We want a wall-mounted reading lamp for bedrooms: a swing-arm sconce in black with a cone shade. Hotels and people with small bedside tables keep asking for one. You pull the light over your book, aim it, and it stays where you leave it. Plan on 20,000 a year.

With the shade pointing down, straight out from the wall plate, its middle has to go anywhere from 180 mm off the wall to at least 400, but never past 550. Stretched out, the lamp should swing through at least 150 degrees, with no more than 6 N of push at the shade. The shade has to aim from straight down to straight up, with settings no more than 15 degrees apart, and it mustn't droop. Someone will grab it, so a 40 N downward pull at the outer end mustn't bend anything for good. Keep the whole lamp under 1.5 kg with its bulb, the wall plate within 140 mm across and the shade within 210. The bulb shouldn't show until your eye is more than 30 degrees below the shade's rim. It should last ten years of nightly use.

It's hard-wired at 230 V, earthed, for dry rooms (IP20), and a wall switch works it. It takes one ordinary E27 bulb, up to 60 W, 60 mm across and about 110 long. It goes over a standard flush box: 68 mm hole, screws 60 apart. The box alone shouldn't have to carry it. We're a normal lighting maker, with metalworking, joining, finishing and assembly in house, and outside suppliers for castings, mouldings, glass, textiles, fasteners and electrical parts.

The designer's answer:

**What the reach and the pull ask for**

The light has to go near and far along the same line, so one rigid arm loses: it only draws an arc. A telescopic arm would cover the line, but its leads would have to change length. I take two arms that fold in the horizontal plane, where gravity doesn't turn them.

The wall axis stands 38 mm off the wall. Two arms of 230 mm put the shade's axis at 38 + 460 = 498 mm. To come in to 180 mm, the elbow must fold 144 degrees from straight. I give it 150 each way.

The 40 N pull governs the strength. At the wall barrel's face it makes 40 x 0.452 = 18.1 N m, and the lamp's own weight adds about 3. A 12 x 1.5 steel tube has a section modulus of 116 mm³, so it sees about 180 MPa. S355 yields at 355.

**Holding on to a wall with a hole in it**

A steel crossbar hangs first on the box's screws, in two slots, one of them upright to level it. Two wall screws 96 apart then carry the lamp, clear of the 68 hole. A drawn backplate, 125 across and 25 deep, covers the bar and is held by two side screws in the bar's ears.

The upright barrel could stand on one central M10 x 1 tube. At the plate, pull and weight make about 22 N m, and a thread with a 5 mm bore would see about 370 MPa. That yields. Two standoffs 60 apart turn the moment into a push and a pull of about 365 N each. A 2 mm backing plate, spot welded inside the 1.2 mm backplate, spreads these forces and carries the terminal block, cord grip and earth stud.

**Friction that stays set**

The swivels must move easily and still hold. A plain nut on a washer loses its setting: at 690 N the pivot stretches less than 0.002 mm, so the first hundredth of wear takes all the force. I put two disc springs under a ring nut. Each is pressed 0.15 mm, 0.30 together, so 0.02 of wear costs about 6%.

The springs draw each joint's shoulder shut between greased bronze washers, with friction radii of 7.1 and 5.25 mm. At a friction coefficient of 0.10 that gives 690 x 0.10 x 12.4 mm = 0.85 N m. It takes 1.9 N at the stretched head to turn the wall swivel and 3.7 N to turn the elbow. A keyed washer turns with the pivot, so friction can't undo the nut.

At the wall, the hub turns between a fixed barrel top and barrel end. Its lower spigot floats along the axis, so the standoffs' spacing doesn't affect the friction.

**An elbow with leads through its middle**

The elbow's pivot is hollow, with a 5 mm bore. A lug in a track stops it at 150 degrees each way, so the leads can't wind up.

The nut's chamber is 13 mm in a 16 mm barrel. An arm brazed straight into that 1.5 mm wall would let braze into the chamber. The lower half therefore has a stub, and the inner arm is brazed over it against a shoulder 2.5 mm outside the chamber. Barrel and stub are one investment casting in steel. The bearing faces are cut after brazing.

**A tilt that can't droop**

Held level, the shade alone makes 0.38 kg x 9.81 x 0.20 m = 0.75 N m. Flat friction faces under an M4 thumb screw would hold about 0.9 (a hand-tight 625 N x 0.15 x 9.85 mm), which leaves nothing for a knock. I use two hollow half balls with 36 radial teeth, which lock by shape every 10 degrees. One and a half turns of the screw part them by 1.05 mm, more than a tooth's height.

The halves are zinc die castings. One casting serves both, drilled and tapped differently. That asks for draft and for a wireway that can be cored.

**Leads**

Three 0.5 mm² leads in a 3.6 mm glass-fibre sleeve run inside everything. The third carries earth to the head, so no swivel has to. In the knuckle the slack lies in an S between two cord grips 104 mm apart along the leads. I estimate that the highest tilt uses 88 of that. The edges the sleeve bends over there are rounded.

**Shade and cup**

The shade is a cone 182 mm deep before its rolled rim, about 188 across. A rolled cone would show a seam, and a draw this deep needs many stages, so it is spun from 0.6 mm soft steel. At 1.0 mm it would weigh 0.25 kg more and put the lamp over its limit. The socket cup is spun too. It is clamped by a spacer and locknut on the head's nipple, and a ring on the holder's outer thread presses the shade against it.

**Other pieces and bought parts**

Crossbar, backing plate and washers are stamped. Hub, barrel ends, elbow spigot and standoffs are turned from S355 bar. Ring nuts and end plugs are cold headed, the thumb screw is forged, and arms, arm nipple and spacer are sawn from tube. Apart from the bought fasteners, the steel that shows is powder coated after any brazing, with bearings, threads and earth points masked. Holder, shade ring, head nipple, disc springs, terminal block, grips, bushes and standard fasteners are bought.

**Order of assembly**

1. Braze the arms and standoffs, weld the plates, finish the bearing faces, coat.
2. Draw the leads through the outer arm.
3. Close the wall swivel: set its nut two fifths of a turn past finger tight, check for 0.7 to 1.2 N m, and press in its plug while the hub can still stand on an anvil.
4. Close the elbow over the hanging leads, then draw them through the inner arm, hub and barrel end.
5. Bolt the barrel to the backplate.
6. Fit the arm's knuckle half, build the head, lay the slack and join the knuckle.
7. Plug the elbow, wire the block, test.
8. On site: crossbar, house wires, lamp, side screws, shade, bulb.

**Check against the brief**

- Reach 180 to at least 400, at most 550 mm: met with the shade pointing down, 157 to 498.
- Swing of 150 degrees stretched: met, about 166, where the shade's rim meets the wall. With the elbow bent the inner arm swings 194.
- Push of 6 N: met, 1.9 N stretched. An elbow at the top of its test band needs 5.2.
- Straight down to straight up, steps of 15 degrees: met, locking from 10 degrees past one to 10 past the other, in steps of 10. The teeth lock by shape, so with the screw tight the shade can't droop.
- 40 N pull at the knuckle: the arms hold with a factor of nearly 2. The elbow's pivot is still to be worked out, and the complete lamp is to be tested.
- Mass 1.5 kg: met, about 1.3 with bulb.
- Plate 140, shade 210: met, 129 over the side screws' heads and about 188.
- Bulb hidden to 30 degrees: met, to about 40.
- Flush box, with the load off it: met, the wall screws' 6 mm plugs sit (96 - 68 - 6) / 2 = 11 mm clear of its hole.
- Bulb 60 x 110, wall switch: met, the bulb ends about 87 mm inside the rim, and the lamp has no switch of its own.
- 20,000 a year: not shown; the hours for spinning the shade and brazing six joints a lamp have to be worked out.
- 60 W: the current is only 0.26 A; temperatures are to be tested.
- Earth and IP20: plate and head have their own earth leads, and the arms are earthed through the swivels' bare faces; both are to be tested.
- Ten years: to be tested, above all the leads' flexing in the knuckle, at a radius of about 4 mm.

Weak spots:

- The wireway is tight: cable bushes have a 4 mm bore, and the grips' 3.5 squeezes the sleeve.
- The preload keeps the elbow shut up to 690 N x 7.7 mm = 5.3 N m. A 40 N pull exceeds that, so the seam opens by the joint's play until the hand lets go. Whether pivot, ring nut and springs then stay unbent is open: it needs a sum before release, and a thicker pivot if they don't.
- A sideways shove of 40 N against the elbow's stop puts about 1.6 kN on a small lug and may mark the track. On some 3 mm² that is over 500 MPa, and the cast steel yields at about 300, so the lug must be made larger.
- The elbow's stub and notched plug show.
- Brazing and welding jigs must set the angles of elbow socket, nipple and backing plate, because the pieces don't.

design.py (build123d, millimetres) builds the pieces and their assembly, and ends with product, the parts list, where each made piece names the folder of its shop programs. Its other words: bodies: what moves as one, the first standing still; joins: how the copies of a body hold; joints: a tree, each at 0 in the pose drawn; after: joints that move first; holds_by: the pair that keeps a setting, or hand, or load; flexible: thin and springy; stops: copies that meet at the end of a range; cables: drawn only; order: each copy with the way it comes from, and how far; show: about six seconds of the product at work; stands: false if it is held, hung or bolted down; mounted: what a wall, door or bench holds; comes_out: pulls right out; carries: the load of its use; yearly: how many are made in a year; spec: the ratings, loads, sizes and flows of such a product; turn: leaves its place by turning. Part 1 of 2:

FILE: design.py
"""Swing-arm wall sconce with a cone shade. The wall is the plane y = 0."""
from math import asin, atan2, cos, degrees, hypot, radians, sin, tan

from build123d import *


SWING, FOLD = -54, -86

# Backplate
PLATE_D, PLATE_H, PLATE_R = 125, 25, 4
PLATE_T = 1.2
SIDE_Z = 9.5
SIDE_HOLE = 4.5
LAMP_THREAD, LAMP_PITCH, LAMP_HOLE = 10, 1, 10.3  # M10 x 1 lamp thread

# Crossbar, for a DIN 49073 flush box (screws 60 apart, in a 68 hole). It leaves the box open on both sides
BAR_T, BAR_W, BAR_L, BAR_BEND_R, BAR_WIDE_L, BAR_TAPER_L = 2.5, 24, 121, 1.25, 96, 110
EAR_W, EAR_H, EAR_R, EAR_COLLAR, SIDE_THREAD = 12, 16, 2, 1.5, 4
BOX_PITCH, SLOT_W, SLOT_L, FIX_PITCH, FIX_HOLE = 60, 3.5, 11, 96, 4.5

# Backing plate and what it carries
BACK_W, BACK_L, BACK_T, BACK_R, STAND_HOLE = 60, 104, 2, 14, 10.1
BLOCK_X, BLOCK_STUD, BLOCK, POLE_PITCH, LUG_T = 6, 16, (23, 16, 12), 7.5, 2
GRIP_X, GRIP_Y, GRIP_STUD, GRIP_D, GRIP_BORE = -15, -16, 8, 6, 3.5
EARTH_AT = (-20, 20)
STUDS = [((BLOCK_X, -BLOCK_STUD), 3), ((BLOCK_X, BLOCK_STUD), 3), ((GRIP_X - GRIP_STUD, GRIP_Y), 3), (EARTH_AT, 4)]

# Barrels
BARREL_D, BARREL_EDGE, END_R, BARREL_OFF = 16, 0.3, 1.5, 13
HUB_L, END_L, SEAM = 42, 22, 0.5
RISE, ELBOW_END = 24, 10
SHOULDER = 7  # the elbow's seam, just under the outer arm
PLUG_D, PLUG_HEAD, PLUG_L, PLUG_GRIP = 15, 0.8, 2, 0.06
PRY_W, PRY_H = 4, 0.8  # a notch under each plug's rim: a screwdriver lifts the plug, to reset the ring nut
WIRE_BORE, WIDE_BORE, END_BORE, END_DEPTH, MOUTH = 5, 7, 10, 15, 0.5  # wireways and their chamfers
STAND_Y, COLLAR_D, PEG_D, PEG_L, TAIL_L, TAIL_THREAD, TAIL_EDGE = 30, 14, 8, 3.5, 11, 8, 0.7  # standoff

# Swivels. A ring nut and two disc springs draw a socket onto a pivot's shoulder with 690 N, between greased bronze washers.
# At mu 0.1 that gives 0.85 N m of friction. It keeps the shoulder shut up to 5.3 N m, and earths the arms
CHAMBER_D, JOURNAL_D, SEAT_D, SEAT_PLAY, END_PLAY = 13, 8.5, 10.5, 0.08, 0.3
PILOT_L, HUB_SPIGOT, TOP_LAND, ELBOW_LAND = 2, 5, 14, 9
PIVOT_THREAD, PIVOT_PITCH, PIVOT_FLATS = 8, 0.75, 7
PACK_D, KEY_T, KEY_R, KEY_PLAY, RING_NUT_H, NUT_SLOT = 12.5, 1, 2, 0.1, 3, (1.5, 1)
DISC_BORE, DISC_T, DISC_FREE, DISC_FITTED = 8.2, 0.75, 0.95, 0.8  # fitted at three quarters of their travel: 1160 MPa, and 1540 if flat
FOLD_END, TRACK_R, TRACK_W, STOP_D, STOP_ROOT, STOP_H = 150, 4.9, 3, 2.9, 9, 3  # the elbow's stop lug and its track

# Arms, between axes
INNER_L, OUTER_L, ARM_D = 230, 230, 12
ARM_WALL, ARM_SEAT, BRAZE_PLAY = 1.5, 2.5, 0.1
STUB_AT, STUB_D, STUB_L, STUB_R = 9, 10, 6, 0.8  # the inner arm is brazed over a stub of the elbow's socket, up to its shoulder
NIPPLE_BORE, NIPPLE_IN_ARM, NIPPLE_IN_STEM, LOCK_AT, LOCK_D, LOCK_L = 6, 10, 8, 4, 3, 4

# Knuckle
BALL_D, POLE, STEM_D, STEM_L, STEM_OFF, BALL_GAP, SCOOP = 23, 10.5, 14, 23, 1.5, 0.3, 20
HOLLOW_R, HOLLOW_DEPTH, BOSS_R, BOSS_DROP, DRAFT = 8.3, 7, 3.8, 0.2, 2
BAY_R, FLOOR_R, LIP_R, RIM_R = 9.1, 1.9, 1.2, 0.7  # the tunnel opens into a bay; all edges that the leads touch are round
TEETH, TOOTH_IN, TOOTH_OUT, TOOTH_SLOPE, FACE_DROP = 36, 9.2, 10.5, 0.045, 0.5
STEM_BORE, STEM_DRILL, STEM_TAP, STEM_CORE = 9.1, 8.5, 7, (8.7, 9)
TUNNEL_DROP, TUNNEL_AT, TUNNEL_W, TUNNEL_H = 3.5, (6.3, 12.5), (5.8, 6), (4.4, 4.6)
PIVOT_HOLE, PIVOT_CORE, WAVE_T = 4.4, 3, 0.5

# Thumb screw
NECK_D, NECK_L, PADDLE_R, PADDLE_CROWN, PADDLE_T = 6, 4.5, 11, 4, 2.5
SCREW_D, SCREW_PITCH, SCREW_L, SCREW_THREAD = 4, 0.7, 20, 11  # M4

# Socket cup and shade, measured down from their tops
SHEET = 0.6
CUP_NECK_D, CUP_NECK_H, CUP_D, CUP_SHOULDER = 21, 8.5, 47.4, 19.5
CUP_BEAD_D, CUP_BEAD_END, CUP_FLARE, CUP_SKIRT_D, CUP_SKIRT, CUP_H = 48.8, 25, 62.5, 63, 66.5, 72
SHADE_TOP_D, SHADE_MOUTH_D, SHADE_H, SHADE_R, BEAD_D = 65, 178, 182, 2, 5.5
BEAD_TURN, SHADE_HOLE = 285, 41

# E27 lampholder with a 40 x 2.5 skirt thread, measured down from its top
HOLDER_AT, HOLDER_L, HOLDER_D, HOLDER_PITCH = 46, 61, 40, 2.5
ENTRY_L, TERMINALS, CONTACT, E27_L, E27_D, E27_PITCH = 7, 22, 36, 19, 26.4, 3.63
RING_D, RING_H, NUT_AF, NUT_H, SPACER_D, SPACER_WALL = 58, 9, 16, 5, 14, 1.5
HEAD_NIPPLE, LEAD_D, SLEEVE_D = 40, 1.4, 3.6

ARM_BORE = ARM_D - 2 * ARM_WALL
HUB_BODY, HEAD_L = HUB_L - 2 * SEAM, SHOULDER + ELBOW_END
SOCKET_ARM = RISE - SHOULDER - SEAM
SOCKET_L = SOCKET_ARM + ELBOW_END - PLUG_HEAD
PEG_Z = STAND_Y - HUB_L / 2
PILOT_SEAT = PILOT_L - SEAM + END_PLAY
THRUST_D, THRUST_BORE = BARREL_D - 2 * BARREL_EDGE, CHAMBER_D + KEY_PLAY
PACK_L = KEY_T + 2 * DISC_FITTED + RING_NUT_H
SPACER_L = HOLDER_AT - NUT_H - STEM_L - SHEET
LOW = (Align.CENTER, Align.CENTER, Align.MIN)
HIGH = (Align.CENTER, Align.CENTER, Align.MAX)


def around(radius, angle, z=0):
    return Vector(radius * cos(radians(angle)), radius * sin(radians(angle)), z)


def turned(*points):
    """A solid of revolution about z, from (radius, z) corners."""
    with BuildPart(mode=Mode.PRIVATE) as body:
        with BuildSketch(Plane.XZ):
            Polygon(*points, align=None)
        revolve(axis=Axis.Z)
    return body.part


def drill_point(d):
    return d / 2 / tan(radians(59))


def drilled(d, z, angle, floor):
    """A radial drilled hole that keeps its diameter down to `floor` from the axis."""
    return Plane((0, 0, z), z_dir=around(1, angle)) * turned((0, floor - drill_point(d)), (d / 2, floor), (d / 2, STEM_L), (0, STEM_L))


def shell(line):
    """A round sheet piece, from the line of its outside."""
    with BuildPart(mode=Mode.PRIVATE) as body:
        with BuildSketch(Plane.XZ):
            with BuildLine():
                add(line)
                offset(amount=SHEET, side=Side.LEFT)
            make_face()
        revolve(axis=Axis.Z)
    return body.part


# ---------------------------------------------------------------- wall mount
def make_crossbar():
    with BuildPart() as bar:
        with BuildSketch(Plane.XZ) as section:
            Rectangle(BAR_L, 2 * EAR_H, align=(Align.CENTER, Align.MIN))
            fillet(section.vertices().group_by(Axis.Y)[0], BAR_BEND_R + BAR_T)
            with Locations((0, BAR_T)):
                RectangleRounded(BAR_L - 2 * BAR_T, 2 * EAR_H, BAR_BEND_R, align=(Align.CENTER, Align.MIN), mode=Mode.SUBTRACT)
        extrude(amount=BAR_W / 2, both=True)
        with BuildSketch():
            Polygon((0, -BAR_W / 2), (BAR_WIDE_L / 2, -BAR_W / 2), (BAR_TAPER_L / 2, -EAR_W / 2), (BAR_L / 2, -EAR_W / 2),
                    (BAR_L / 2, EAR_W / 2), (BAR_TAPER_L / 2, EAR_W / 2), (BAR_WIDE_L / 2, BAR_W / 2), (0, BAR_W / 2), align=None)
            mirror(about=Plane.YZ)
            Circle(LAMP_HOLE / 2, mode=Mode.SUBTRACT)
            for side, turn in ((-1, 0), (1, 90)):  # on the box's own screws, the upright slot levels the bar
                with Locations((side * BOX_PITCH / 2, 0)):
                    SlotOverall(SLOT_L, SLOT_W, rotation=turn, mode=Mode.SUBTRACT)
            with GridLocations(FIX_PITCH, 0, 2, 1):  # two screws in plugs, 11 clear of the box's hole, then carry the lamp
                Circle(FIX_HOLE / 2, mode=Mode.SUBTRACT)
        extrude(amount=EAR_H, mode=Mode.INTERSECT)
        fillet(bar.edges().filter_by(Axis.X).group_by(Axis.Z)[-1], EAR_R)
        with Locations(*[Plane((side * (BAR_L / 2 - BAR_T), 0, SIDE_Z), z_dir=(-side, 0, 0)) for side in (1, -1)]):
            Cylinder((SIDE_THREAD + BAR_T) / 2, EAR_COLLAR, align=LOW)
        with Locations(Plane.YZ.shift_origin((0, 0, SIDE_Z))):
            Cylinder(SIDE_THREAD / 2, PLATE_D, mode=Mode.SUBTRACT)
    return bar.part


def plate_blank():
    with BuildPart() as cup:
        Cylinder(PLATE_D / 2, PLATE_H, align=LOW)
        fillet(cup.edges().sort_by(Axis.Z)[-1], PLATE_R)
        offset(amount=-PLATE_T, openings=cup.faces().sort_by(Axis.Z)[0])
    return cup.part


def make_backplate():
    with BuildPart() as plate:
        add(plate_blank())
        with Locations((0, STAND_Y, PLATE_H), (0, -STAND_Y, PLATE_H)):
            Hole(LAMP_HOLE / 2)
        with Locations(Plane.YZ.shift_origin((0, 0, SIDE_Z))):
            Cylinder(SIDE_HOLE / 2, 2 * PLATE_D, mode=Mode.SUBTRACT)
    return plate.part


def make_backing_plate():
    with BuildPart() as plate:
        with BuildSketch():
            RectangleRounded(BACK_W, BACK_L, BACK_R)
            with Locations((0, STAND_Y), (0, -STAND_Y)):
                Circle(STAND_HOLE / 2, mode=Mode.SUBTRACT)
            for at, d in STUDS:
                with Locations(at):
                    Circle(d / 2, mode=Mode.SUBTRACT)
        extrude(amount=BACK_T)
    return plate.part


def make_standoff():
    """z = 0 bears on the backplate. The tail's plain root locates in the backing plate; the peg is brazed into the barrel."""
    collar = BARREL_OFF - BARREL_D / 2
    with BuildPart() as post:
        Cylinder(LAMP_THREAD / 2, TAIL_L, align=HIGH)
        chamfer(post.edges().sort_by(Axis.Z)[0], TAIL_EDGE)
        Cylinder(COLLAR_D / 2, collar, align=LOW)
        Cylinder((PEG_D - BRAZE_PLAY) / 2, collar + PEG_L, align=LOW)
        Hole(WIRE_BORE / 2)
        chamfer(post.edges().filter_by(GeomType.CIRCLE).group_by(SortBy.RADIUS)[0], MOUTH)
    return post.part


# ---------------------------------------------------------------- swivels and arms
def barrel(length, closed=False):
    """From its seam at z = 0. A closed end is rounded."""
    with BuildPart(mode=Mode.PRIVATE) as body:
        Cylinder(BARREL_D / 2, length, align=LOW)
        chamfer(body.edges().sort_by(Axis.Z)[0], BARREL_EDGE)
        if closed:
            fillet(body.edges().sort_by(Axis.Z)[-1], END_R)
        else:
            chamfer(body.edges().sort_by(Axis.Z)[-1], BARREL_EDGE)
    return body.part


def pivot(land, pilot):
    """Stands on a shoulder at z = 0: pilot, journal, and the nut's thread with two flats for the keyed washer."""
    journal, tip = SEAM + land - END_PLAY, SEAM + land + PACK_L
    with BuildPart(mode=Mode.PRIVATE) as stem:
        Cylinder(PIVOT_THREAD / 2, tip, align=LOW)
        chamfer(stem.edges().sort_by(Axis.Z)[-1], MOUTH)
        Box(PIVOT_FLATS, BARREL_D, tip, align=LOW, mode=Mode.INTERSECT)
        Cylinder((JOURNAL_D - SEAT_PLAY) / 2, journal, align=LOW)
        Cylinder((CHAMBER_D - SEAT_PLAY) / 2, pilot, align=LOW)
    return stem.part


def socket(outside, length, land, side):
    """From its seam at z = 0: the seats of pilot and journal, then the chamber for the nut. The notch for its plug is on `side` of x."""
    with BuildPart(mode=Mode.PRIVATE) as body:
        add(outside)
        Cylinder(CHAMBER_D / 2, PILOT_SEAT, align=LOW, mode=Mode.SUBTRACT)
        with Locations((0, 0, length)):
            CounterBoreHole(JOURNAL_D / 2, CHAMBER_D / 2, length - land)
        with Locations((side * BARREL_D / 2, 0, length)):
            Box(BARREL_D, PRY_W, PRY_H, align=HIGH, mode=Mode.SUBTRACT)
    return body.part


def wire_corner(bore, mouth, z):
    """Takes an arm at z. Its bore runs on past the axis, so that the leads from `mouth` turn in a wide bend."""
    with BuildPart(mode=Mode.PRIVATE) as room:
        with Locations(Plane((0, 0, mouth), (1, 0, 0), (0, 0, z - mouth))):
            add(turned((0, 0), (bore / 2 + MOUTH, 0), (bore / 2, MOUTH), (bore / 2, abs(z - mouth)), (0, abs(z - mouth) + drill_point(bore))))
        add(drilled(ARM_D + BRAZE_PLAY, z, 0, ARM_SEAT))
        add(drilled(ARM_BORE, z, 0, -ARM_SEAT))
    return room.part


def make_barrel_top():
    with BuildPart() as top:
        add(socket(barrel(END_L), END_L, TOP_LAND, 1))
        add(drilled(PEG_D, PEG_Z, 0, 0), mode=Mode.SUBTRACT)
    return top.part


def make_barrel_end():
    """The lower bearing. It floats along the hub's spigot, and takes the leads."""
    with BuildPart() as end:
        add(barrel(END_L, closed=True))
        Cylinder(SEAT_D / 2, HUB_SPIGOT, align=LOW, mode=Mode.SUBTRACT)
        add(turned((0, 0), (END_BORE / 2, 0), (END_BORE / 2, END_DEPTH), (0, END_DEPTH + drill_point(END_BORE))), mode=Mode.SUBTRACT)
        add(drilled(PEG_D, PEG_Z, 0, 0), mode=Mode.SUBTRACT)
    return end.part


def make_barrel_hub():
    with BuildPart() as hub:
        Cylinder((SEAT_D - SEAT_PLAY) / 2, HUB_BODY + HUB_SPIGOT, align=HIGH)
        chamfer(hub.edges().sort_by(Axis.Z)[0], BARREL_EDGE)
        add(barrel(HUB_BODY), rotation=(180, 0, 0))
        add(pivot(TOP_LAND, PILOT_L))
        add(wire_corner(WIDE_BORE, -HUB_BODY - HUB_SPIGOT, -HUB_BODY / 2), mode=Mode.SUBTRACT)
    return hub.part


STUB = Plane((0, 0, SOCKET_ARM), z_dir=(-1, 0, 0))  # z along the elbow socket's stub
STUB_LIP = Plane(STUB.offset(CHAMBER_D / 2 + MOUTH).origin, z_dir=(1, 0, 1)).offset(2)  # z out of the chamber's mouth


def elbow_tee():
    """The socket's outside. Its stub keeps the inner arm and its braze out of the nut's chamber."""
    with BuildPart(mode=Mode.PRIVATE) as body:
        add(barrel(SOCKET_L))
        with Locations(STUB):
            Cylinder(ARM_D / 2, STUB_AT, align=LOW)
            fillet(body.edges(Select.NEW), STUB_R)
            Cylinder((STUB_D - BRAZE_PLAY) / 2, STUB_AT + STUB_L, align=LOW)
    return body.part


def make_elbow_socket():
    with BuildPart() as half:
        add(socket(elbow_tee(), SOCKET_L, ELBOW_LAND, -1))
        with BuildSketch():  # the track of the stop lug
            Circle(SEAT_D / 2)
            SlotArc(Edge.make_circle(TRACK_R, start_angle=-FOLD_END, end_angle=FOLD_END), TRACK_W)
        extrude(amount=PILOT_SEAT + STOP_H, mode=Mode.SUBTRACT)
        with Locations(STUB.offset(STUB_AT + STUB_L)):
            CounterSinkHole(WIDE_BORE / 2, WIDE_BORE / 2 + MOUTH, STUB_AT + STUB_L, 90)
        with Locations(STUB_LIP):  # chamfers the lip that the leads lie on
            Cylinder(WIRE_BORE / 2, WIRE_BORE, align=LOW, mode=Mode.SUBTRACT)
    return half.part


def make_elbow_spigot():
    with BuildPart() as half:
        add(barrel(HEAD_L, closed=True), rotation=(180, 0, 0))
        add(pivot(ELBOW_LAND, PILOT_L))
        with BuildSketch() as lug:
            Circle(STOP_ROOT / 2)
            with Locations((TRACK_R, 0)):
                Circle(STOP_D / 2)
            fillet(lug.vertices().filter_by(lambda corner: abs(corner.Y) > 1), TRACK_W / 2)
        extrude(amount=PILOT_L + STOP_H)
        add(wire_corner(WIRE_BORE, SEAM + ELBOW_LAND + PACK_L, -SHOULDER), mode=Mode.SUBTRACT)
    return half.part


def make_thrust_washer():
    return ring(THRUST_D, THRUST_BORE, SEAM)


def make_keyed_washer():
    """Turns with the pivot, so that no friction reaches the springs or the nut."""
    with BuildPart() as washer:
        with BuildSketch():
            Circle(PACK_D / 2)
            RectangleRounded(PIVOT_FLATS + KEY_PLAY, DISC_BORE, KEY_R, mode=Mode.SUBTRACT)
        extrude(amount=KEY_T)
    return washer.part


def make_ring_nut():
    with BuildPart() as collar:
        add(ring(PACK_D, PIVOT_THREAD, RING_NUT_H))
        with Locations((0, 0, RING_NUT_H)):
            Box(PACK_D, *NUT_SLOT, align=HIGH, mode=Mode.SUBTRACT)
    return collar.part


def make_end_plug():
    with BuildPart() as plug:
        Cylinder(PLUG_D / 2, PLUG_HEAD, align=LOW)
        chamfer(plug.edges().sort_by(Axis.Z)[-1], MOUTH)
        Cylinder((CHAMBER_D + PLUG_GRIP) / 2, PLUG_L, align=HIGH)
    return plug.part


def tube(outside, bore, length):
    """Both mouths are countersunk for the leads."""
    with BuildPart(mode=Mode.PRIVATE) as body:
        add(ring(outside, bore, length))
        chamfer(body.edges().filter_by(GeomType.CIRCLE).group_by(SortBy.RADIUS)[0], MOUTH)
    return body.part


def make_inner_arm():
    """Its far end is bored for the elbow's stub."""
    length = INNER_L - ARM_SEAT - STUB_AT
    with BuildPart() as arm:
        add(tube(ARM_D, ARM_BORE, length))
        with Locations((0, 0, length)):
            Hole(STUB_D / 2, STUB_L + END_PLAY)
    return arm.part


def make_outer_arm():
    length = OUTER_L - ARM_SEAT - STEM_L
    with BuildPart() as arm:
        add(tube(ARM_D, ARM_BORE, length))
        with Locations((0, 0, length)):
            Hole((ARM_BORE + BRAZE_PLAY) / 2, NIPPLE_IN_ARM)
    return arm.part


def make_arm_nipple():
    """Brazed into the outer arm with its cross hole upright: the lock pin then keeps the tilt axis level."""
    with BuildPart() as dowel:
        add(tube(ARM_BORE, NIPPLE_BORE, NIPPLE_IN_ARM + NIPPLE_IN_STEM))
        add(drilled(LOCK_D, NIPPLE_IN_ARM + LOCK_AT, 180, 0), mode=Mode.SUBTRACT)
    return dowel.part


# ---------------------------------------------------------------- knuckle
STEM = Plane.YZ.shift_origin((0, 0, -STEM_OFF))  # z along a half's stem


def knuckle_outside():
    """Half a ball below z = 0, and a stem along x that is bevelled to clear the other half."""
    clear = BALL_D / 2 + BALL_GAP
    with BuildPart(mode=Mode.PRIVATE) as body:
        with Locations(STEM):
            Cylinder(STEM_D / 2, STEM_L, align=LOW)
        with Locations((0, 0, -BALL_GAP / 2)):
            Cone(clear, clear + STEM_D * tan(radians(SCOOP)), STEM_D, align=LOW, mode=Mode.SUBTRACT)
        with BuildSketch(Plane.XZ):
            Circle(BALL_D / 2)
            with Locations((0, -POLE)):
                Rectangle(BALL_D, POLE - BALL_GAP / 2, align=Align.MIN, mode=Mode.INTERSECT)
        revolve(axis=Axis.Z)
    return body.part


def tooth():
    """Pointed, with flanks of 46 degrees, so that the screw can't go tight crest on crest. The flanks meet on the axis: two like halves mesh."""
    pitch = 360 / TEETH
    crest = around(1, pitch / 4, TOOTH_SLOPE)
    feet = [crest + (around(1, pitch / 4 + side * pitch / 2, -TOOTH_SLOPE) - crest) * 1.2 for side in (1, -1)]
    with BuildPart(mode=Mode.PRIVATE) as ridge:
        loft([Face(Wire.make_polygon([corner * radius for corner in (crest, *feet)])) for radius in (TOOTH_IN, TOOTH_OUT)], ruled=True)
    return ridge.part


def stem_core():
    """The wireway: the stem's bore narrows to a tunnel that passes under the teeth into the hollow."""
    with BuildPart(mode=Mode.PRIVATE) as core:
        for x, width, height in zip(TUNNEL_AT, TUNNEL_W, TUNNEL_H):
            with BuildSketch(Plane.YZ.offset(x)), Locations((0, -TUNNEL_DROP)):
                Ellipse(width / 2, height / 2)
        for x, d in zip((STEM_L - STEM_DRILL, STEM_L), STEM_CORE):
            with BuildSketch(STEM.offset(x)):
                Circle(d / 2)
        loft(ruled=True)
    return core.part


def bay():
    """The tunnel's mouth is open toward the face, so that the die can round the lip that the leads bend over."""
    with BuildPart(mode=Mode.PRIVATE) as room:
        with BuildSketch(Plane.YZ.offset(BOSS_R + 1)), Locations((0, -TUNNEL_DROP)):
            Ellipse(TUNNEL_W[0] / 2, TUNNEL_H[0] / 2)
            Rectangle(TUNNEL_W[0], TUNNEL_DROP, align=(Align.CENTER, Align.MIN))
        extrude(amount=BAY_R)
        Cylinder(BAY_R, BALL_D, mode=Mode.INTERSECT)
    return room.part

def knuckle_casting():
    lean = tan(radians(DRAFT))
    with BuildPart() as half:
        add(knuckle_outside())
        with Locations((0, 0, -FACE_DROP)):
            Cylinder(TOOTH_OUT + BALL_GAP, 1, align=LOW, mode=Mode.SUBTRACT)
        with Locations((0, 0, -BOSS_DROP)):
            Cylinder(BOSS_R + 1, 1, align=HIGH)
        with BuildSketch(Plane.YZ) as hollow:
            Polygon((0, 1), (0, -POLE), (PIVOT_CORE / 2 - POLE * lean, -POLE), (PIVOT_CORE / 2, -BOSS_DROP), (BOSS_R, -BOSS_DROP),
                    (BOSS_R + HOLLOW_DEPTH * lean, -HOLLOW_DEPTH), (HOLLOW_R - HOLLOW_DEPTH * lean, -HOLLOW_DEPTH), (HOLLOW_R + lean, 1), align=None)
            fillet(hollow.vertices().filter_by_position(Axis.Y, -HOLLOW_DEPTH, -2), FLOOR_R)
            fillet(hollow.vertices().sort_by_distance((BOSS_R, -BOSS_DROP))[0], RIM_R)
        revolve(axis=Axis.Z, mode=Mode.SUBTRACT)
        add(bay(), mode=Mode.SUBTRACT)
        fillet([edge for edge in half.edges(Select.NEW) if hypot(edge.center().X, edge.center().Y) < HOLLOW_R and edge.center().Z < -1], LIP_R)
        with BuildSketch(Plane.YZ) as rim:
            Polygon((HOLLOW_R - 2 * lean, -2), (HOLLOW_R - FACE_DROP * lean, -FACE_DROP), (BAY_R, -FACE_DROP), (BAY_R, 1), (BOSS_R + 1, 1), align=None)
            fillet(rim.vertices().sort_by_distance((HOLLOW_R, -FACE_DROP))[0], RIM_R)
        revolve(axis=Axis.Z, mode=Mode.SUBTRACT)
        with PolarLocations(0, TEETH):  # set back behind a smooth rim, where the leads can't reach them
            add(tooth())
        add(stem_core(), mode=Mode.SUBTRACT)
    return half.part


def knuckle_half(screw_hole):
    with BuildPart(mode=Mode.PRIVATE) as half:
        add(knuckle_casting())
        fillet(half.edges().sort_by_distance((BAY_R, 0, TUNNEL_H[0] / 2 - TUNNEL_DROP))[0], RIM_R)  # the tunnel's roof
        Hole(screw_hole / 2)
        add(drilled(STEM_BORE, -STEM_OFF, 0, STEM_L - STEM_DRILL), mode=Mode.SUBTRACT)
    return half.part


def make_arm_knuckle():
    with BuildPart() as half:
        add(knuckle_half(SCREW_D))
        with Locations((STEM_L - LOCK_AT, 0, 0)):
            add(drilled(LOCK_D, -STEM_OFF, 90, 0), mode=Mode.SUBTRACT)
    return half.part


def make_head_knuckle():
    with BuildPart() as half:
        add(knuckle_half(PIVOT_HOLE))
        with Locations(STEM.offset(STEM_L)):
            Hole(LAMP_THREAD / 2, STEM_TAP)
    return half.part


def paddle():
    """The thumb screw's neck and paddle, from its shoulder at z = 0."""
    tips = NECK_L + PADDLE_R
    with BuildPart(mode=Mode.PRIVATE) as head:
        with BuildSketch(Plane.XZ) as fan:
            with BuildLine():
                ThreePointArc((-PADDLE_R, tips), (0, NECK_L), (PADDLE_R, tips))
                ThreePointArc((PADDLE_R, tips), (0, tips + PADDLE_CROWN), (-PADDLE_R, tips))
            make_face()
            fillet(fan.vertices(), 2)
        extrude(amount=PADDLE_T / 2, both=True)
        fillet(head.edges().filter_by(Axis.Y, reverse=True), 0.8)
        add(turned((0, 0), (NECK_D / 2, 0), (NECK_D / 2, NECK_L), (PADDLE_T / 4, tips - PADDLE_CROWN), (0, tips - PADDLE_CROWN)))
    return head.part


def make_thumb_screw():
    with BuildPart() as screw:
        Cylinder(SCREW_D / 2, SCREW_L, align=HIGH)
        chamfer(screw.edges().sort_by(Axis.Z)[0], 0.5)
        add(paddle())
    return screw.part


# ---------------------------------------------------------------- head
def cup_line():
    neck, bead, body, skirt = CUP_NECK_D / 2, CUP_BEAD_D / 2, CUP_D / 2, CUP_SKIRT_D / 2
    bends = [((neck, 0), 2), ((neck, CUP_NECK_H), 5), ((bead, CUP_SHOULDER), 4), ((bead, CUP_BEAD_END), 3),
             ((body, CUP_BEAD_END + 2), 3), ((body, CUP_FLARE), 3), ((skirt, CUP_SKIRT), 4)]
    with BuildLine(mode=Mode.PRIVATE) as line:
        FilletPolyline((LAMP_HOLE / 2, 0), *[at for at, _ in bends], (skirt, CUP_H), radius=[r for _, r in bends])
    return line.wire()


def make_socket_cup():
    return shell(cup_line())


def make_spacer():
    """Brings the locknut out of the cup's neck, to where a spanner has room."""
    return ring(SPACER_D, SPACER_D - 2 * SPACER_WALL, SPACER_L)


def shade_line():
    with BuildLine(mode=Mode.PRIVATE) as line:
        cone = FilletPolyline((SHADE_HOLE / 2, 0), (SHADE_TOP_D / 2, 0), (SHADE_MOUTH_D / 2, SHADE_H), radius=SHADE_R)
        JernArc(cone @ 1, cone % 1, BEAD_D / 2 - SHEET, -BEAD_TURN)
    return line.wire()


def make_shade():
    return shell(shade_line())


# ---------------------------------------------------------------- bought parts
def ring(outside, bore, height):
    with BuildPart(mode=Mode.PRIVATE) as part:
        Cylinder(outside / 2, height, align=LOW)
        Hole(bore / 2)
    return part.part


def nut(flats, thread, height):
    with BuildPart() as part:
        with BuildSketch():
            RegularPolygon(flats / 2, 6, major_radius=False)
            Circle(thread / 2, mode=Mode.SUBTRACT)
        extrude(amount=height)
    return part.part


def make_side_screw():
    with BuildPart() as screw:
        add(turned((0, -6), (2, -6), (2, 0), (0, 0)))
        with BuildSketch(Plane.XZ):
            with BuildLine():
                Polyline((1.55, 2.2), (0, 2.2), (0, 0), (3.8, 0), (3.8, 0.35))
                RadiusArc((3.8, 0.35), (1.55, 2.2), -4.5)
            make_face()
        revolve(axis=Axis.Z)
        with BuildSketch(Plane.XY.offset(2.2)):
            RegularPolygon(1.25, 6, major_radius=False)
        extrude(amount=-1.5, mode=Mode.SUBTRACT)
    return screw.part


def make_lock_pin():
    """Its head keeps it out of the wireway. The ridges that grip its holes aren't drawn"""
    return turned((0, -LOCK_L), (LOCK_D / 2, -LOCK_L), (LOCK_D / 2, 0), (2.6, 0), (2.3, 0.9), (1.3, 1.6), (0, 1.8))


def tapping_screw(d, length):
    return turned((0, -length), (0.1 * d, -length), (d / 2, 0.8 * d - length), (d / 2, 0), (0.95 * d, 0), (0.95 * d, 0.48 * d), (0.62 * d, 0.83 * d), (0, 0.83 * d))


def make_disc_spring():
    """Drawn free, so that its rim stands 0.15 into what it presses."""
    return turned((DISC_BORE / 2, 0), (PACK_D / 2, DISC_FREE - DISC_T), (PACK_D / 2, DISC_FREE), (DISC_BORE / 2, DISC_T))


def make_stud(d, length):
    return turned((0, 0), (d / 2, 0), (d / 2, length), (0, length))


def make_terminal_block():
    with BuildPart() as block:
        Box(*BLOCK, align=LOW)
        with BuildSketch():
            SlotCenterToCenter(2 * BLOCK_STUD, 8)
            with GridLocations(2 * BLOCK_STUD, 0, 2, 1):
                Circle(1.6, mode=Mode.SUBTRACT)
        extrude(amount=LUG_T)
        with Locations((0, 0, BLOCK[2])), GridLocations(POLE_PITCH, BLOCK[1] / 2, 3, 2):
            Hole(2, 3)
        for side in (1, -1):
            with Locations(Plane((0, side * BLOCK[1] / 2, BLOCK[2] / 3), (1, 0, 0), (0, side, 0))), GridLocations(POLE_PITCH, 0, 3, 1):
                Hole(1.6, 4)
    return block.part


def make_cord_grip():
    with BuildPart() as clip:
        with BuildSketch(Plane.XZ):
            with Locations((0, GRIP_D / 2)):
                Circle(GRIP_D / 2)
            Rectangle(4 + GRIP_STUD, LUG_T, align=(Align.MAX, Align.MIN))
            with Locations((0, GRIP_D / 2)):
                Circle(GRIP_BORE / 2, mode=Mode.SUBTRACT)
        extrude(amount=3.5, both=True)
        with Locations((-GRIP_STUD, 0, LUG_T)):
            Hole(1.6)
    return clip.part


def bush(hole, bore, flange, height):
    """Pushes into a hole below z = 0."""
    shank = hole / 2 - 0.05
    barbs = [corner for z in (-4, -2.5) for corner in ((shank, z), (shank + 0.25, z + 1), (shank, z + 1))]
    return turned((bore / 2, -4), *barbs, (shank, 0), (flange / 2, 0), (flange / 2, height), (bore / 2 + 0.5, height), (bore / 2, height - 0.5))


def make_arm_grip():
    """Pushes into the arm's nipple. Its throat lies well back, so that the leads swing over to the tunnel in a wide bend"""
    shank = NIPPLE_BORE / 2 - 0.05
    return turned((GRIP_BORE / 2, -8), (shank - 0.3, -8), (shank + 0.25, -6), (shank, -6), (shank, 0), (4.3, 0), (4.3, 0.4), (2.7, 0.4), (2.3, -3), (GRIP_BORE / 2, -6))


def make_earth_lug():
    with BuildPart() as lug:
        with BuildSketch():
            Circle(4)
            Rectangle(3, 7, align=(Align.CENTER, Align.MAX))
            Circle(2.15, mode=Mode.SUBTRACT)
        extrude(amount=0.8)
        with Locations(Plane.XZ.offset(6).shift_origin((0, -6, 2))):
            Cylinder(2, 4, align=LOW)
    return lug.part


def make_lampholder():
    thread, skirt, shell_r = LAMP_THREAD / 2, HOLDER_D / 2, E27_D / 2
    with BuildPart() as holder:
        add(turned((thread, 0), (7, 0), (7, 5), (14, 8), (19, 15), (19, TERMINALS), (skirt, TERMINALS), (skirt, HOLDER_L), (17, HOLDER_L),
                   (17, CONTACT + E27_L), (shell_r, CONTACT + E27_L), (shell_r, CONTACT), (0, CONTACT), (0, TERMINALS),
                   (17, TERMINALS), (17, 16), (13, 10), (thread, ENTRY_L + 1)))
    return holder.part


def make_shade_ring():
    with BuildPart() as collar:
        add(ring(RING_D, HOLDER_D, 2.5))
        add(ring(HOLDER_D + 6, HOLDER_D, RING_H))
        with PolarLocations(HOLDER_D / 2 + 3, 12):
            Cylinder(1.2, RING_H, align=LOW)
    return collar.part


def make_bulb():
    with BuildPart() as bulb:
        with BuildSketch(Plane.XZ):
            with BuildLine():
                Polyline((0, 108), (0, 0), (5, 0), (E27_D / 2, 3), (E27_D / 2, 26), (15, 32), (26, 63))
                ThreePointArc((26, 63), (30, 78), (0, 108))
            make_face()
        revolve(axis=Axis.Z)
    return bulb.part


# ---------------------------------------------------------------- places
HEIGHT = STEM_L + CUP_H + shade_line().bounding_box().max.Y + SHEET - RISE  # the shade's rim is at z = 0
WALL = Pos(0, 0, HEIGHT) * Rot(90, 0, 0)  # z out of the wall
INSIDE = WALL * Pos(0, 0, PLATE_H - PLATE_T) * Rot(0, 180, 0)  # z from the backplate's inside toward the wall
BACK = INSIDE * Pos(0, 0, BACK_T)
PIVOT = Pos(0, -PLATE_H - BARREL_OFF, HEIGHT)
INNER = PIVOT * Rot(0, 0, SWING)  # x along the arm
OUTER = INNER * Pos(INNER_L, 0, RISE) * Rot(0, 0, FOLD)
ALONG_X, FLIP = Rot(0, 90, 0), Rot(180, 0, 0)
ELBOW = INNER * Pos(INNER_L, 0, SOCKET_ARM) * FLIP  # at the socket's seam, z down
TIP = OUTER * Pos(OUTER_L, 0, 0)  # on the outer arm's axis, beside the ball's centre
KNUCKLE = TIP * Pos(0, STEM_OFF, 0)
HEAD = KNUCKLE * Pos(0, STEM_OFF, 0) * FLIP  # z down the shade's axis
BARREL_TOP, BARREL_END = [PIVOT * Rot(0, 0, 90) * turn * Pos(0, 0, HUB_L / 2) for turn in (Rot(), FLIP)]
SHOULDERS = [INNER * Pos(0, 0, HUB_BODY / 2), OUTER * Pos(0, 0, -SHOULDER) * FLIP]  # of the wall swivel and the elbow
PACKS = [shoulder * Pos(0, 0, SEAM + land) for shoulder, land in zip(SHOULDERS, (TOP_LAND, ELBOW_LAND))]
STANDS = [Pos(0, y, 0) for y in (STAND_Y, -STAND_Y)]
NIPPLE_END = STEM_L - STEM_TAP + HEAD_NIPPLE


def at(place, x=0, y=0, z=0):
    return list((place * Pos(x, y, z)).position)


def way(place, x, y, z):
    return list((place * Pos(x, y, z)).position - place.position)


def wireway(corner=(0, 0)):
    """The way from the cord grip behind the backplate to the one in the holder. `corner` is a place in the bundle of leads."""
    turn, tail = 5.5, TAIL_L - PLATE_T - BACK_T
    x, y, z = Vector(1, 0, 0), Vector(0, 1, 0), Vector(0, 0, 1)
    # The slack for tilting is an S in the knuckle's hollow, between the grips of arm and head. It opens out round the boss as the
    # head goes up, so the leads needn't slide in the tunnels. Its places: degrees round the boss, radius, distance from the seam.
    slack = [-x.rotate(Axis.Y, -angle) * radius + y * across for angle, radius, across in (
        (0, TOOTH_OUT, -3.7), (-16, 6.7, -3), (-36, 6.2, 0.6), (-19, 6, 4.4), (23, 6, 4.8), (51, 6.3, 1.7), (71, 6.3, -2),
        (108, 5.8, -4), (145, 6.3, -2.2), (147, 6.2, 2), (113, 6, 4.3), (90, 9.2, 3.8))]
    route = [
        ("frame", BACK, (GRIP_X, GRIP_Y + 3.5, GRIP_D / 2), -y, x), ("frame", BACK, (GRIP_X, GRIP_Y - 4, GRIP_D / 2), -y, x),
        ("frame", BACK, (GRIP_X / 2, -STAND_Y, tail + 6), x, y), ("frame", BACK, (0, -STAND_Y, tail), -z, y),
        ("frame", PIVOT, (0, turn - 1, -STAND_Y), -y, -x), ("frame", PIVOT, (0, -1, turn - STAND_Y), z, -x),
        ("inner", INNER, (-1, 0, -turn), z, -y), ("inner", INNER, (turn - 1, 0, 0), x, -y), ("inner", INNER, (INNER_L - 30, 0, 0), x, -y),
        ("inner", INNER, (INNER_L + 1 - turn, 0, -1.6), x, -y), ("inner", INNER, (INNER_L + 0.2, 0, 2.9), z, -y),
        ("outer", OUTER, (0, 0, 1 - turn), z, -y), ("outer", OUTER, (turn, 0, 1), x, -y),
        ("outer", TIP, (-STEM_L - NIPPLE_IN_ARM, 0, 0), x, -y), ("outer", TIP, (2 - STEM_L, 0, 0), x, -y),
        ("outer", TIP, (NIPPLE_IN_STEM - STEM_L, -0.7, 0), x * 3 - y, -y), ("outer", KNUCKLE, slack[0], x * 6 - y, -y),
        *[("outer" if k < 6 else "head", KNUCKLE, slack[k], slack[k + 1] - slack[k - 1], y * slack[k].Y - slack[k]) for k in range(1, len(slack) - 1)],
        ("head", KNUCKLE, slack[-1], -z * 5 - x - y, x), ("head", HEAD, (0, -1.5, STEM_L - STEM_TAP), z * 10 + y, y),
        ("head", HEAD, (0, 0, HOLDER_AT), z, y), ("head", HEAD, (0, 0, NIPPLE_END + 3), z, y)]
    through = []
    for body, place, point, heading, side in route:
        across = Plane(point, side.cross(heading), heading).location
        through.append([body, at(place * across, *corner), way(place * across, 0, 0, 1)])
    return through


def lead(start, corner, angle):
    return [start, *wireway(corner), ["head", at(HEAD, *around(10, angle, HOLDER_AT + TERMINALS)), [0, 0, -1]]]


def pole(number):
    """The block's side for the lamp. The other side, for the house wires, faces 47 mm of free room."""
    return ["frame", at(BACK, BLOCK_X - BLOCK[1] / 2 + 4, number * POLE_PITCH, BLOCK[2] / 3), way(BACK, -1, 0, 0)]


def earth_lug(side):
    return ["frame", at(BACK, EARTH_AT[0] + 0.7 * side, EARTH_AT[1] - 10, 2.5), way(BACK, 0, side, 0)]


def thread(d, pitch, start, end, male=False):
    return {"male": male, "d": d, "pitch": pitch, "from": start, "to": end}


def axial(d, pitch, start, end, male=False):
    return thread(d, pitch, [0, 0, start], [0, 0, end], male)


if __name__ == "__main__":
    thin_nut, small_nut = nut(NUT_AF, LAMP_THREAD, NUT_H), nut(5.5, 3, 2.4)
    assembly = Compound(children=[
        WALL * make_backplate(),  # Backplate-1
        WALL * make_crossbar(),  # Crossbar-1
        *[WALL * Pos(x * BOX_PITCH / 2, 0, BAR_T) * tapping_screw(3.2, 25) for x in (-1, 1)],  # Box screw
        *[WALL * Pos(x * FIX_PITCH / 2, 0, BAR_T) * tapping_screw(4.2, 32) for x in (-1, 1)],  # Wall screw
        *[WALL * Pos(0, 0, SIDE_Z) * Rot(0, a, 0) * Pos(0, 0, PLATE_D / 2) * make_side_screw() for a in (-90, 90)],  # Side screw
        INSIDE * make_backing_plate(),  # Backing plate-1
        *[INSIDE * Pos(*spot) * make_stud(3, 8) for spot, _ in STUDS[:3]],  # Stud
        INSIDE * Pos(*EARTH_AT) * make_stud(4, 10),  # Earth stud-1
        BACK * Pos(BLOCK_X, 0) * Rot(0, 0, 90) * make_terminal_block(),  # Terminal block-1
        BACK * Pos(GRIP_X, GRIP_Y) * make_cord_grip(),  # Cord grip-1
        *[BACK * Pos(*spot, LUG_T) * small_nut for spot, _ in STUDS[:3]],  # Stud nut
        *[BACK * Pos(*EARTH_AT, z) * ring(8, 4.3, 0.5) for z in (0, 1.3)],  # Earth washer
        BACK * Pos(*EARTH_AT, 0.5) * make_earth_lug(),  # Earth lug-1
        BACK * Pos(*EARTH_AT, 1.8) * nut(7, 4, 3.2),  # Earth nut-1
        *[WALL * stand * Pos(0, 0, PLATE_H) * make_standoff() for stand in STANDS],  # Standoff
        *[mouth * bush(WIRE_BORE, 4, 12, 0.8) for mouth in (INSIDE * STANDS[1] * Pos(0, 0, TAIL_L - PLATE_T), PACKS[1] * Pos(0, 0, PACK_L))],  # Cable bush
        *[BACK * stand * ring(18, 10.5, 0.9) for stand in STANDS],  # Lock washer
        *[BACK * stand * Pos(0, 0, 0.9) * thin_nut for stand in STANDS],  # Standoff nut
        BARREL_TOP * make_barrel_top(),  # Barrel top-1
        BARREL_END * make_barrel_end(),  # Barrel end-1
        SHOULDERS[0] * make_barrel_hub(),  # Barrel hub-1
        INNER * Pos(ARM_SEAT, 0, 0) * ALONG_X * make_inner_arm(),  # Inner arm-1
        ELBOW * make_elbow_socket(),  # Elbow socket-1
        SHOULDERS[1] * make_elbow_spigot(),  # Elbow spigot-1
        *[shoulder * make_thrust_washer() for shoulder in SHOULDERS],  # Thrust washer
        *[pack * make_keyed_washer() for pack in PACKS],  # Keyed washer
        *[pack * Pos(0, 0, KEY_T + DISC_FITTED) * turn * make_disc_spring() for pack in PACKS for turn in (FLIP, Rot())],  # Disc spring
        *[pack * Pos(0, 0, PACK_L - RING_NUT_H) * make_ring_nut() for pack in PACKS],  # Ring nut
        *[place * make_end_plug() for place in (BARREL_TOP * Pos(0, 0, END_L), ELBOW * Pos(0, 0, SOCKET_L))],  # End plug
        OUTER * Pos(ARM_SEAT, 0, 0) * ALONG_X * make_outer_arm(),  # Outer arm-1
        TIP * Pos(-STEM_L - NIPPLE_IN_ARM, 0, 0) * ALONG_X * make_arm_nipple(),  # Arm nipple-1
        TIP * Pos(NIPPLE_IN_STEM - STEM_L, 0, 0) * ALONG_X * make_arm_grip(),  # Arm grip-1
        KNUCKLE * Plane((0, 0, 0), (-1, 0, 0), (0, 1, 0)).location * make_arm_knuckle(),  # Arm knuckle-1
        TIP * Pos(LOCK_AT - STEM_L, 0, STEM_D / 2) * make_lock_pin(),  # Lock pin-1
        KNUCKLE * Plane((0, 0, 0), (0, 0, -1), (0, -1, 0)).location * make_head_knuckle(),  # Head knuckle-1
        KNUCKLE * Plane((0, POLE, 0), (0, 0, 1), (0, 1, 0)).location * ring(9, 4.3, WAVE_T),  # Wave washer-1
        KNUCKLE * Plane((0, POLE + WAVE_T, 0), (0, 0, 1), (0, 1, 0)).location * make_thumb_screw(),  # Thumb screw-1
        HEAD * Pos(0, 0, STEM_L - STEM_TAP) * tube(LAMP_THREAD, WIDE_BORE, HEAD_NIPPLE),  # Head nipple-1
        HEAD * Pos(0, 0, NIPPLE_END) * bush(WIDE_BORE, GRIP_BORE, 8.6, 3),  # Head grip-1
        HEAD * Pos(0, 0, STEM_L) * make_socket_cup(),  # Socket cup-1
        HEAD * Pos(0, 0, STEM_L + SHEET) * make_spacer(),  # Spacer-1
        HEAD * Pos(0, 0, HOLDER_AT - NUT_H) * thin_nut,  # Locknut-1
        HEAD * Pos(0, 0, HOLDER_AT) * make_lampholder(),  # Lampholder-1
        HEAD * Pos(0, 0, STEM_L + CUP_H) * make_shade(),  # Shade-1
        HEAD * Pos(0, 0, STEM_L + CUP_H + SHEET) * make_shade_ring(),  # Shade ring-1
        HEAD * Pos(0, 0, HOLDER_AT + CONTACT) * make_bulb(),  # Bulb-1
    ])

# The inner arm meets the backplate's edge, the elbow's lug the ends of its track, and the knuckle's stems each other.
EDGE = (PLATE_D / 2 - PLATE_R, BARREL_OFF + PLATE_R)
PAST_WALL = degrees(atan2(EDGE[1], EDGE[0]) - asin((ARM_D / 2 + PLATE_R) / hypot(*EDGE)))
SWING_RANGE = [-180 - PAST_WALL - SWING, PAST_WALL - SWING]
FOLD_RANGE = [-FOLD_END - FOLD, FOLD_END - FOLD]
SLACKEN = 540
LIFT = SCREW_PITCH * SLACKEN / 360

STEMS_MEET = 2 * degrees(asin(((STEM_D / 2) ** 2 - (STEM_OFF + LIFT / 2) ** 2) ** 0.5 / (BALL_D / 2 + BALL_GAP)))
TILT_RANGE = [STEMS_MEET - 90, 270 - STEMS_MEET]

BLACK, STEEL, CAST_STEEL, SHEET_STEEL = "black paint", "structural steel S355", "cast steel", "steel DC01"
UP, DOWN, TO_WALL, FROM_WALL = [0, 0, 1], [0, 0, -1], [0, 1, 0], [0, -1, 0]
INNER_WAY, OUTER_WAY, SCREW_WAY = way(INNER, 1, 0, 0), way(OUTER, 1, 0, 0), way(OUTER, 0, 1, 0)
STEM_THREAD = thread(LAMP_THREAD, LAMP_PITCH, [STEM_L, 0, -STEM_OFF], [STEM_L - STEM_TAP, 0, -STEM_OFF])
PIVOT_THREADS = [axial(PIVOT_THREAD, PIVOT_PITCH, SEAM + land + KEY_T, SEAM + land + PACK_L, True) for land in (TOP_LAND, ELBOW_LAND)]
PACK_PARTS = [[f"Thrust washer-{k}", f"Keyed washer-{k}", f"Disc spring-{2 * k - 1}", f"Disc spring-{2 * k}", f"Ring nut-{k}"] for k in (1, 2)]


def made(folder, material, finish=BLACK, *threads):
    return {"folder": folder, "material": material, "finish": finish, "threads": list(threads)}


def bought(name, material, finish, *threads):
    return {"bought": name, "material": material, "finish": finish, "threads": list(threads)}


def put(copies, side, travel):
    return {"put": copies.split(", "), "from": side, "travel": travel}


def group(name, first, *steps):
    return {"group": name, "steps": [{"put": [first]}, *steps]}


product = {
    "name": "Swing-arm wall sconce",
    "yearly": 20000,
    "pieces": {
        "Backplate": made("backplate", SHEET_STEEL),
        "Crossbar": made("crossbar", SHEET_STEEL, "zinc steel"),
        "Backing plate": made("backing_plate", SHEET_STEEL),
        "Standoff": made("standoff", STEEL, BLACK, axial(LAMP_THREAD, LAMP_PITCH, TAIL_THREAD - TAIL_L, -TAIL_L, True)),
        "Barrel top": made("barrel_top", STEEL),
        "Barrel end": made("barrel_end", STEEL),
        "Barrel hub": made("barrel_hub", STEEL, BLACK, PIVOT_THREADS[0]),
        "Inner arm": made("inner_arm", STEEL),
        "Elbow socket": made("elbow_socket", CAST_STEEL),  # G20Mn5, the casting grade nearest S355
        "Elbow spigot": made("elbow_spigot", STEEL, BLACK, PIVOT_THREADS[1]),
        "Thrust washer": made("thrust_washer", "phosphor bronze", "phosphor bronze"),
        "Keyed washer": made("keyed_washer", "phosphor bronze", "phosphor bronze"),
        "Ring nut": made("ring_nut", "cold-heading steel C10C", "zinc steel", axial(PIVOT_THREAD, PIVOT_PITCH, 0, RING_NUT_H)),
        "End plug": made("end_plug", "cold-heading steel C10C"),
        "Outer arm": made("outer_arm", STEEL),
        "Arm knuckle": made("arm_knuckle", "zinc", BLACK, axial(SCREW_D, SCREW_PITCH, -BOSS_DROP, -POLE)),
        "Head knuckle": made("head_knuckle", "zinc", BLACK, STEM_THREAD),
        "Thumb screw": made("thumb_screw", STEEL, BLACK, axial(SCREW_D, SCREW_PITCH, SCREW_THREAD - SCREW_L, -SCREW_L, True)),
        "Socket cup": made("socket_cup", SHEET_STEEL),
        "Shade": made("shade", SHEET_STEEL),
        "Arm nipple": made("arm_nipple", STEEL),
        "Spacer": made("spacer", STEEL, "zinc steel"),
        "Locknut": {"bought": "ISO4035 M10x1"},
        "Head nipple": bought("lamp nipple M10 x 1 x 40, 7 bore", "steel", "zinc steel", axial(LAMP_THREAD, LAMP_PITCH, 0, HEAD_NIPPLE, True)),
        "Box screw": bought("device screw 3.2 x 25 for DIN 49073 boxes", "steel", "zinc steel"),
        "Wall screw": {"bought": "TAPPING 4.2x32"},
        "Lock pin": bought("round head grooved pin ISO 8746 3 x 4", "steel", "blackened steel"),
        "Side screw": {"bought": "ISO7380 M4x6", "finish": "chrome"},
        "Stud": {"bought": "STUD M3x8"},
        "Stud nut": {"bought": "ISO4032 M3"},
        "Earth stud": {"bought": "STUD M4x10"},
        "Earth nut": {"bought": "ISO4032 M4"},
        "Standoff nut": {"bought": "ISO4035 M10x1"},
        "Wave washer": {"bought": "DIN137 M4"},
        "Disc spring": {**bought("disc spring 12.5 x 8.2 x 0.75, 0.95 high, 690 N at 0.8", "spring steel", "blackened steel"), "flexible": True},
        "Earth washer": bought("toothed lock washer DIN 6797 M4", "spring steel", "zinc steel"),
        "Lock washer": bought("toothed lock washer DIN 6797 M10", "spring steel", "zinc steel"),
        "Earth lug": bought("crimp ring terminal M4, 1.5 mm2", "copper", "tin"),
        "Terminal block": bought("3-way screw terminal block with fixing lugs, 2.5 mm2, 250 V 10 A", "PA6 V0", "white plastic"),
        "Cable bush": bought("barbed push-in cable bush for a 5 mm bore", "PA6", "black plastic"),
        "Arm grip": bought("barbed push-in cord grip for a 6 mm bore", "PA6", "white plastic"),
        "Head grip": bought("barbed push-in cord grip for M10 x 1 lamp tube", "PA6", "white plastic"),
        "Cord grip": bought("nylon P-clip cable clamp 3.5", "PA6", "white plastic"),
        "Lampholder": {**bought("E27 lampholder 250 V 4 A T210, threaded skirt, M10 x 1 metal entry with earth terminal", "bakelite", "black plastic",
                                axial(LAMP_THREAD, LAMP_PITCH, 0, ENTRY_L), axial(HOLDER_D, HOLDER_PITCH, TERMINALS, HOLDER_L, True),
                                axial(E27_D, E27_PITCH, CONTACT, CONTACT + E27_L)), "grams": 40},
        "Shade ring": bought("shade ring 40 x 2.5 for E27 lampholders", "bakelite", "black plastic", axial(HOLDER_D, HOLDER_PITCH, 0, RING_H)),
        "Bulb": {**bought("LED bulb A60 E27 230 V 8 W", "PC", "white plastic", axial(E27_D, E27_PITCH, 3, E27_L, True)), "grams": 35},
    },
    "bodies": {
        "frame": ["Backplate-1"],
        "inner": ["Barrel hub-1", *PACK_PARTS[0], "Inner arm-1", "Elbow socket-1", "End plug-2"],
        "outer": ["Elbow spigot-1", *PACK_PARTS[1], "Cable bush-2", "Outer arm-1", "Arm nipple-1", "Arm grip-1", "Arm knuckle-1", "Lock pin-1"],
        "screw": ["Thumb screw-1", "Wave washer-1"],
        "head": ["Head knuckle-1", "Head nipple-1", "Head grip-1", "Socket cup-1", "Spacer-1", "Locknut-1", "Lampholder-1", "Shade-1", "Shade ring-1", "Bulb-1"],
    },
    "joins": [
        # silver brazed by torch, before coating
        ["Standoff-1", "Barrel top-1", "solder"], ["Standoff-2", "Barrel end-1", "solder"],
        ["Inner arm-1", "Barrel hub-1", "solder"], ["Inner arm-1", "Elbow socket-1", "solder"],
        ["Outer arm-1", "Elbow spigot-1", "solder"], ["Arm nipple-1", "Outer arm-1", "solder"],
        # four spot welds, one in each corner of the backing plate, before coating
        ["Backing plate-1", "Backplate-1", "weld"],
        # retaining compound on the arm's nipple, medium thread locker, which a key undoes, on the rest
        ["Arm nipple-1", "Arm knuckle-1", "glue"], ["Head nipple-1", "Head knuckle-1", "glue"], ["Head nipple-1", "Lampholder-1", "glue"],
        ["Ring nut-1", "Barrel hub-1", "glue"], ["Ring nut-2", "Elbow spigot-1", "glue"],
        ["Lock pin-1", "Arm knuckle-1", "press"], ["Lock pin-1", "Arm nipple-1", "press"],
        # knurled plugs, self-clinching studs, whose flush heads aren't drawn, and the barbed bushes and grips
        ["End plug-1", "Barrel top-1", "press"], ["End plug-2", "Elbow socket-1", "press"],
        *[[stud, "Backing plate-1", "press"] for stud in ("Stud-1", "Stud-2", "Stud-3", "Earth stud-1")],
        ["Cable bush-1", "Standoff-2", "press"], ["Cable bush-2", "Elbow spigot-1", "press"],
        ["Arm grip-1", "Arm nipple-1", "press"], ["Head grip-1", "Head nipple-1", "press"],
    ],
    "joints": [
        {"name": "swing", "type": "hinge", "on": "frame", "moves": "inner", "at": at(PIVOT), "axis": UP, "range": SWING_RANGE,
         "holds_by": ["Keyed washer-1", "Barrel top-1"]},
        {"name": "elbow", "type": "hinge", "on": "inner", "moves": "outer", "at": at(ELBOW), "axis": UP, "range": FOLD_RANGE,
         "holds_by": ["Keyed washer-2", "Elbow socket-1"]},
        {"name": "clamp", "type": "screw", "on": "outer", "moves": "screw", "at": at(KNUCKLE), "axis": SCREW_WAY, "pitch": SCREW_PITCH,
         "range": [0, 360 * (SCREW_L - POLE - WAVE_T) / SCREW_PITCH], "comes_out": True},
        {"name": "tilt", "type": "turn-slide", "on": "outer", "moves": "head", "at": at(KNUCKLE), "axis": SCREW_WAY,
         "range": {"slide": [0, LIFT], "turn": [-TILT_RANGE[1], -TILT_RANGE[0]]}, "after": {"clamp": SLACKEN, "tilt.slide": LIFT},
         "holds_by": ["Head knuckle-1", "Arm knuckle-1"]},
    ],
    "stops": [
        *[{"joint": "swing", "at": end, "between": ["Inner arm-1", "Backplate-1"]} for end in SWING_RANGE],
        *[{"joint": "elbow", "at": end, "between": ["Elbow spigot-1", "Elbow socket-1"]} for end in FOLD_RANGE],
        *[{"joint": "tilt.turn", "at": -end, "between": ["Head knuckle-1", "Arm knuckle-1"]} for end in TILT_RANGE],
    ],
    # Extra-fine stranded cores of 0.5 mm2 in FEP. The house circuit has the switch and the breaker; its cable comes out of the box beside the crossbar.
    "cables": [
        {"d": LEAD_D, "finish": "brown plastic", "through": lead(pole(-1), (0.75, -0.45), 240)},  # live, to the centre contact's terminal
        {"d": LEAD_D, "finish": "blue plastic", "through": lead(pole(0), (0, 0.85), 0)},  # neutral, to the side contact's terminal
        {"d": LEAD_D, "finish": "green-yellow plastic", "through": lead(earth_lug(-1), (-0.75, -0.45), 120)},  # earth, on to the head
        {"d": LEAD_D, "finish": "green-yellow plastic", "through": [pole(1), earth_lug(1)]},  # earth, block to stud
        # Not a conductor: a silicone-coated sleeve round the three cores, their second insulation in arms and joints
        {"d": SLEEVE_D, "finish": "white glass-fibre sleeve", "through": wireway()},
    ],
    "order": [
        group("inner arm", "Inner arm-1", put("Barrel hub-1", way(INNER, -1, 0, 0), 15), put("Elbow socket-1", INNER_WAY, 15)),
        group("outer arm", "Elbow spigot-1", put("Outer arm-1", OUTER_WAY, 15), put("Arm nipple-1", OUTER_WAY, 15)),
        group("upper end", "Barrel top-1", put("Standoff-1", TO_WALL, 15)),
        group("lower end", "Barrel end-1", put("Standoff-2", TO_WALL, 15)),
        group("plate", "Backing plate-1", put("Stud-1, Stud-2, Stud-3, Earth stud-1", FROM_WALL, 15), put("Backplate-1", FROM_WALL, 30)),
        # The head's grip is pushed home on the sleeve's second mark, 104 from the first: that leaves the slack for tilting in the knuckle.
        # The holder's cap is screwed on first, and its body is wired and clipped in once the leads are through
        group("head", "Head knuckle-1", put("Head nipple-1", DOWN, 15), put("Socket cup-1", DOWN, 40), put("Spacer-1", DOWN, 80),
              put("Locknut-1", DOWN, 60), put("Head grip-1", DOWN, 60), put("Lampholder-1", DOWN, 60)),
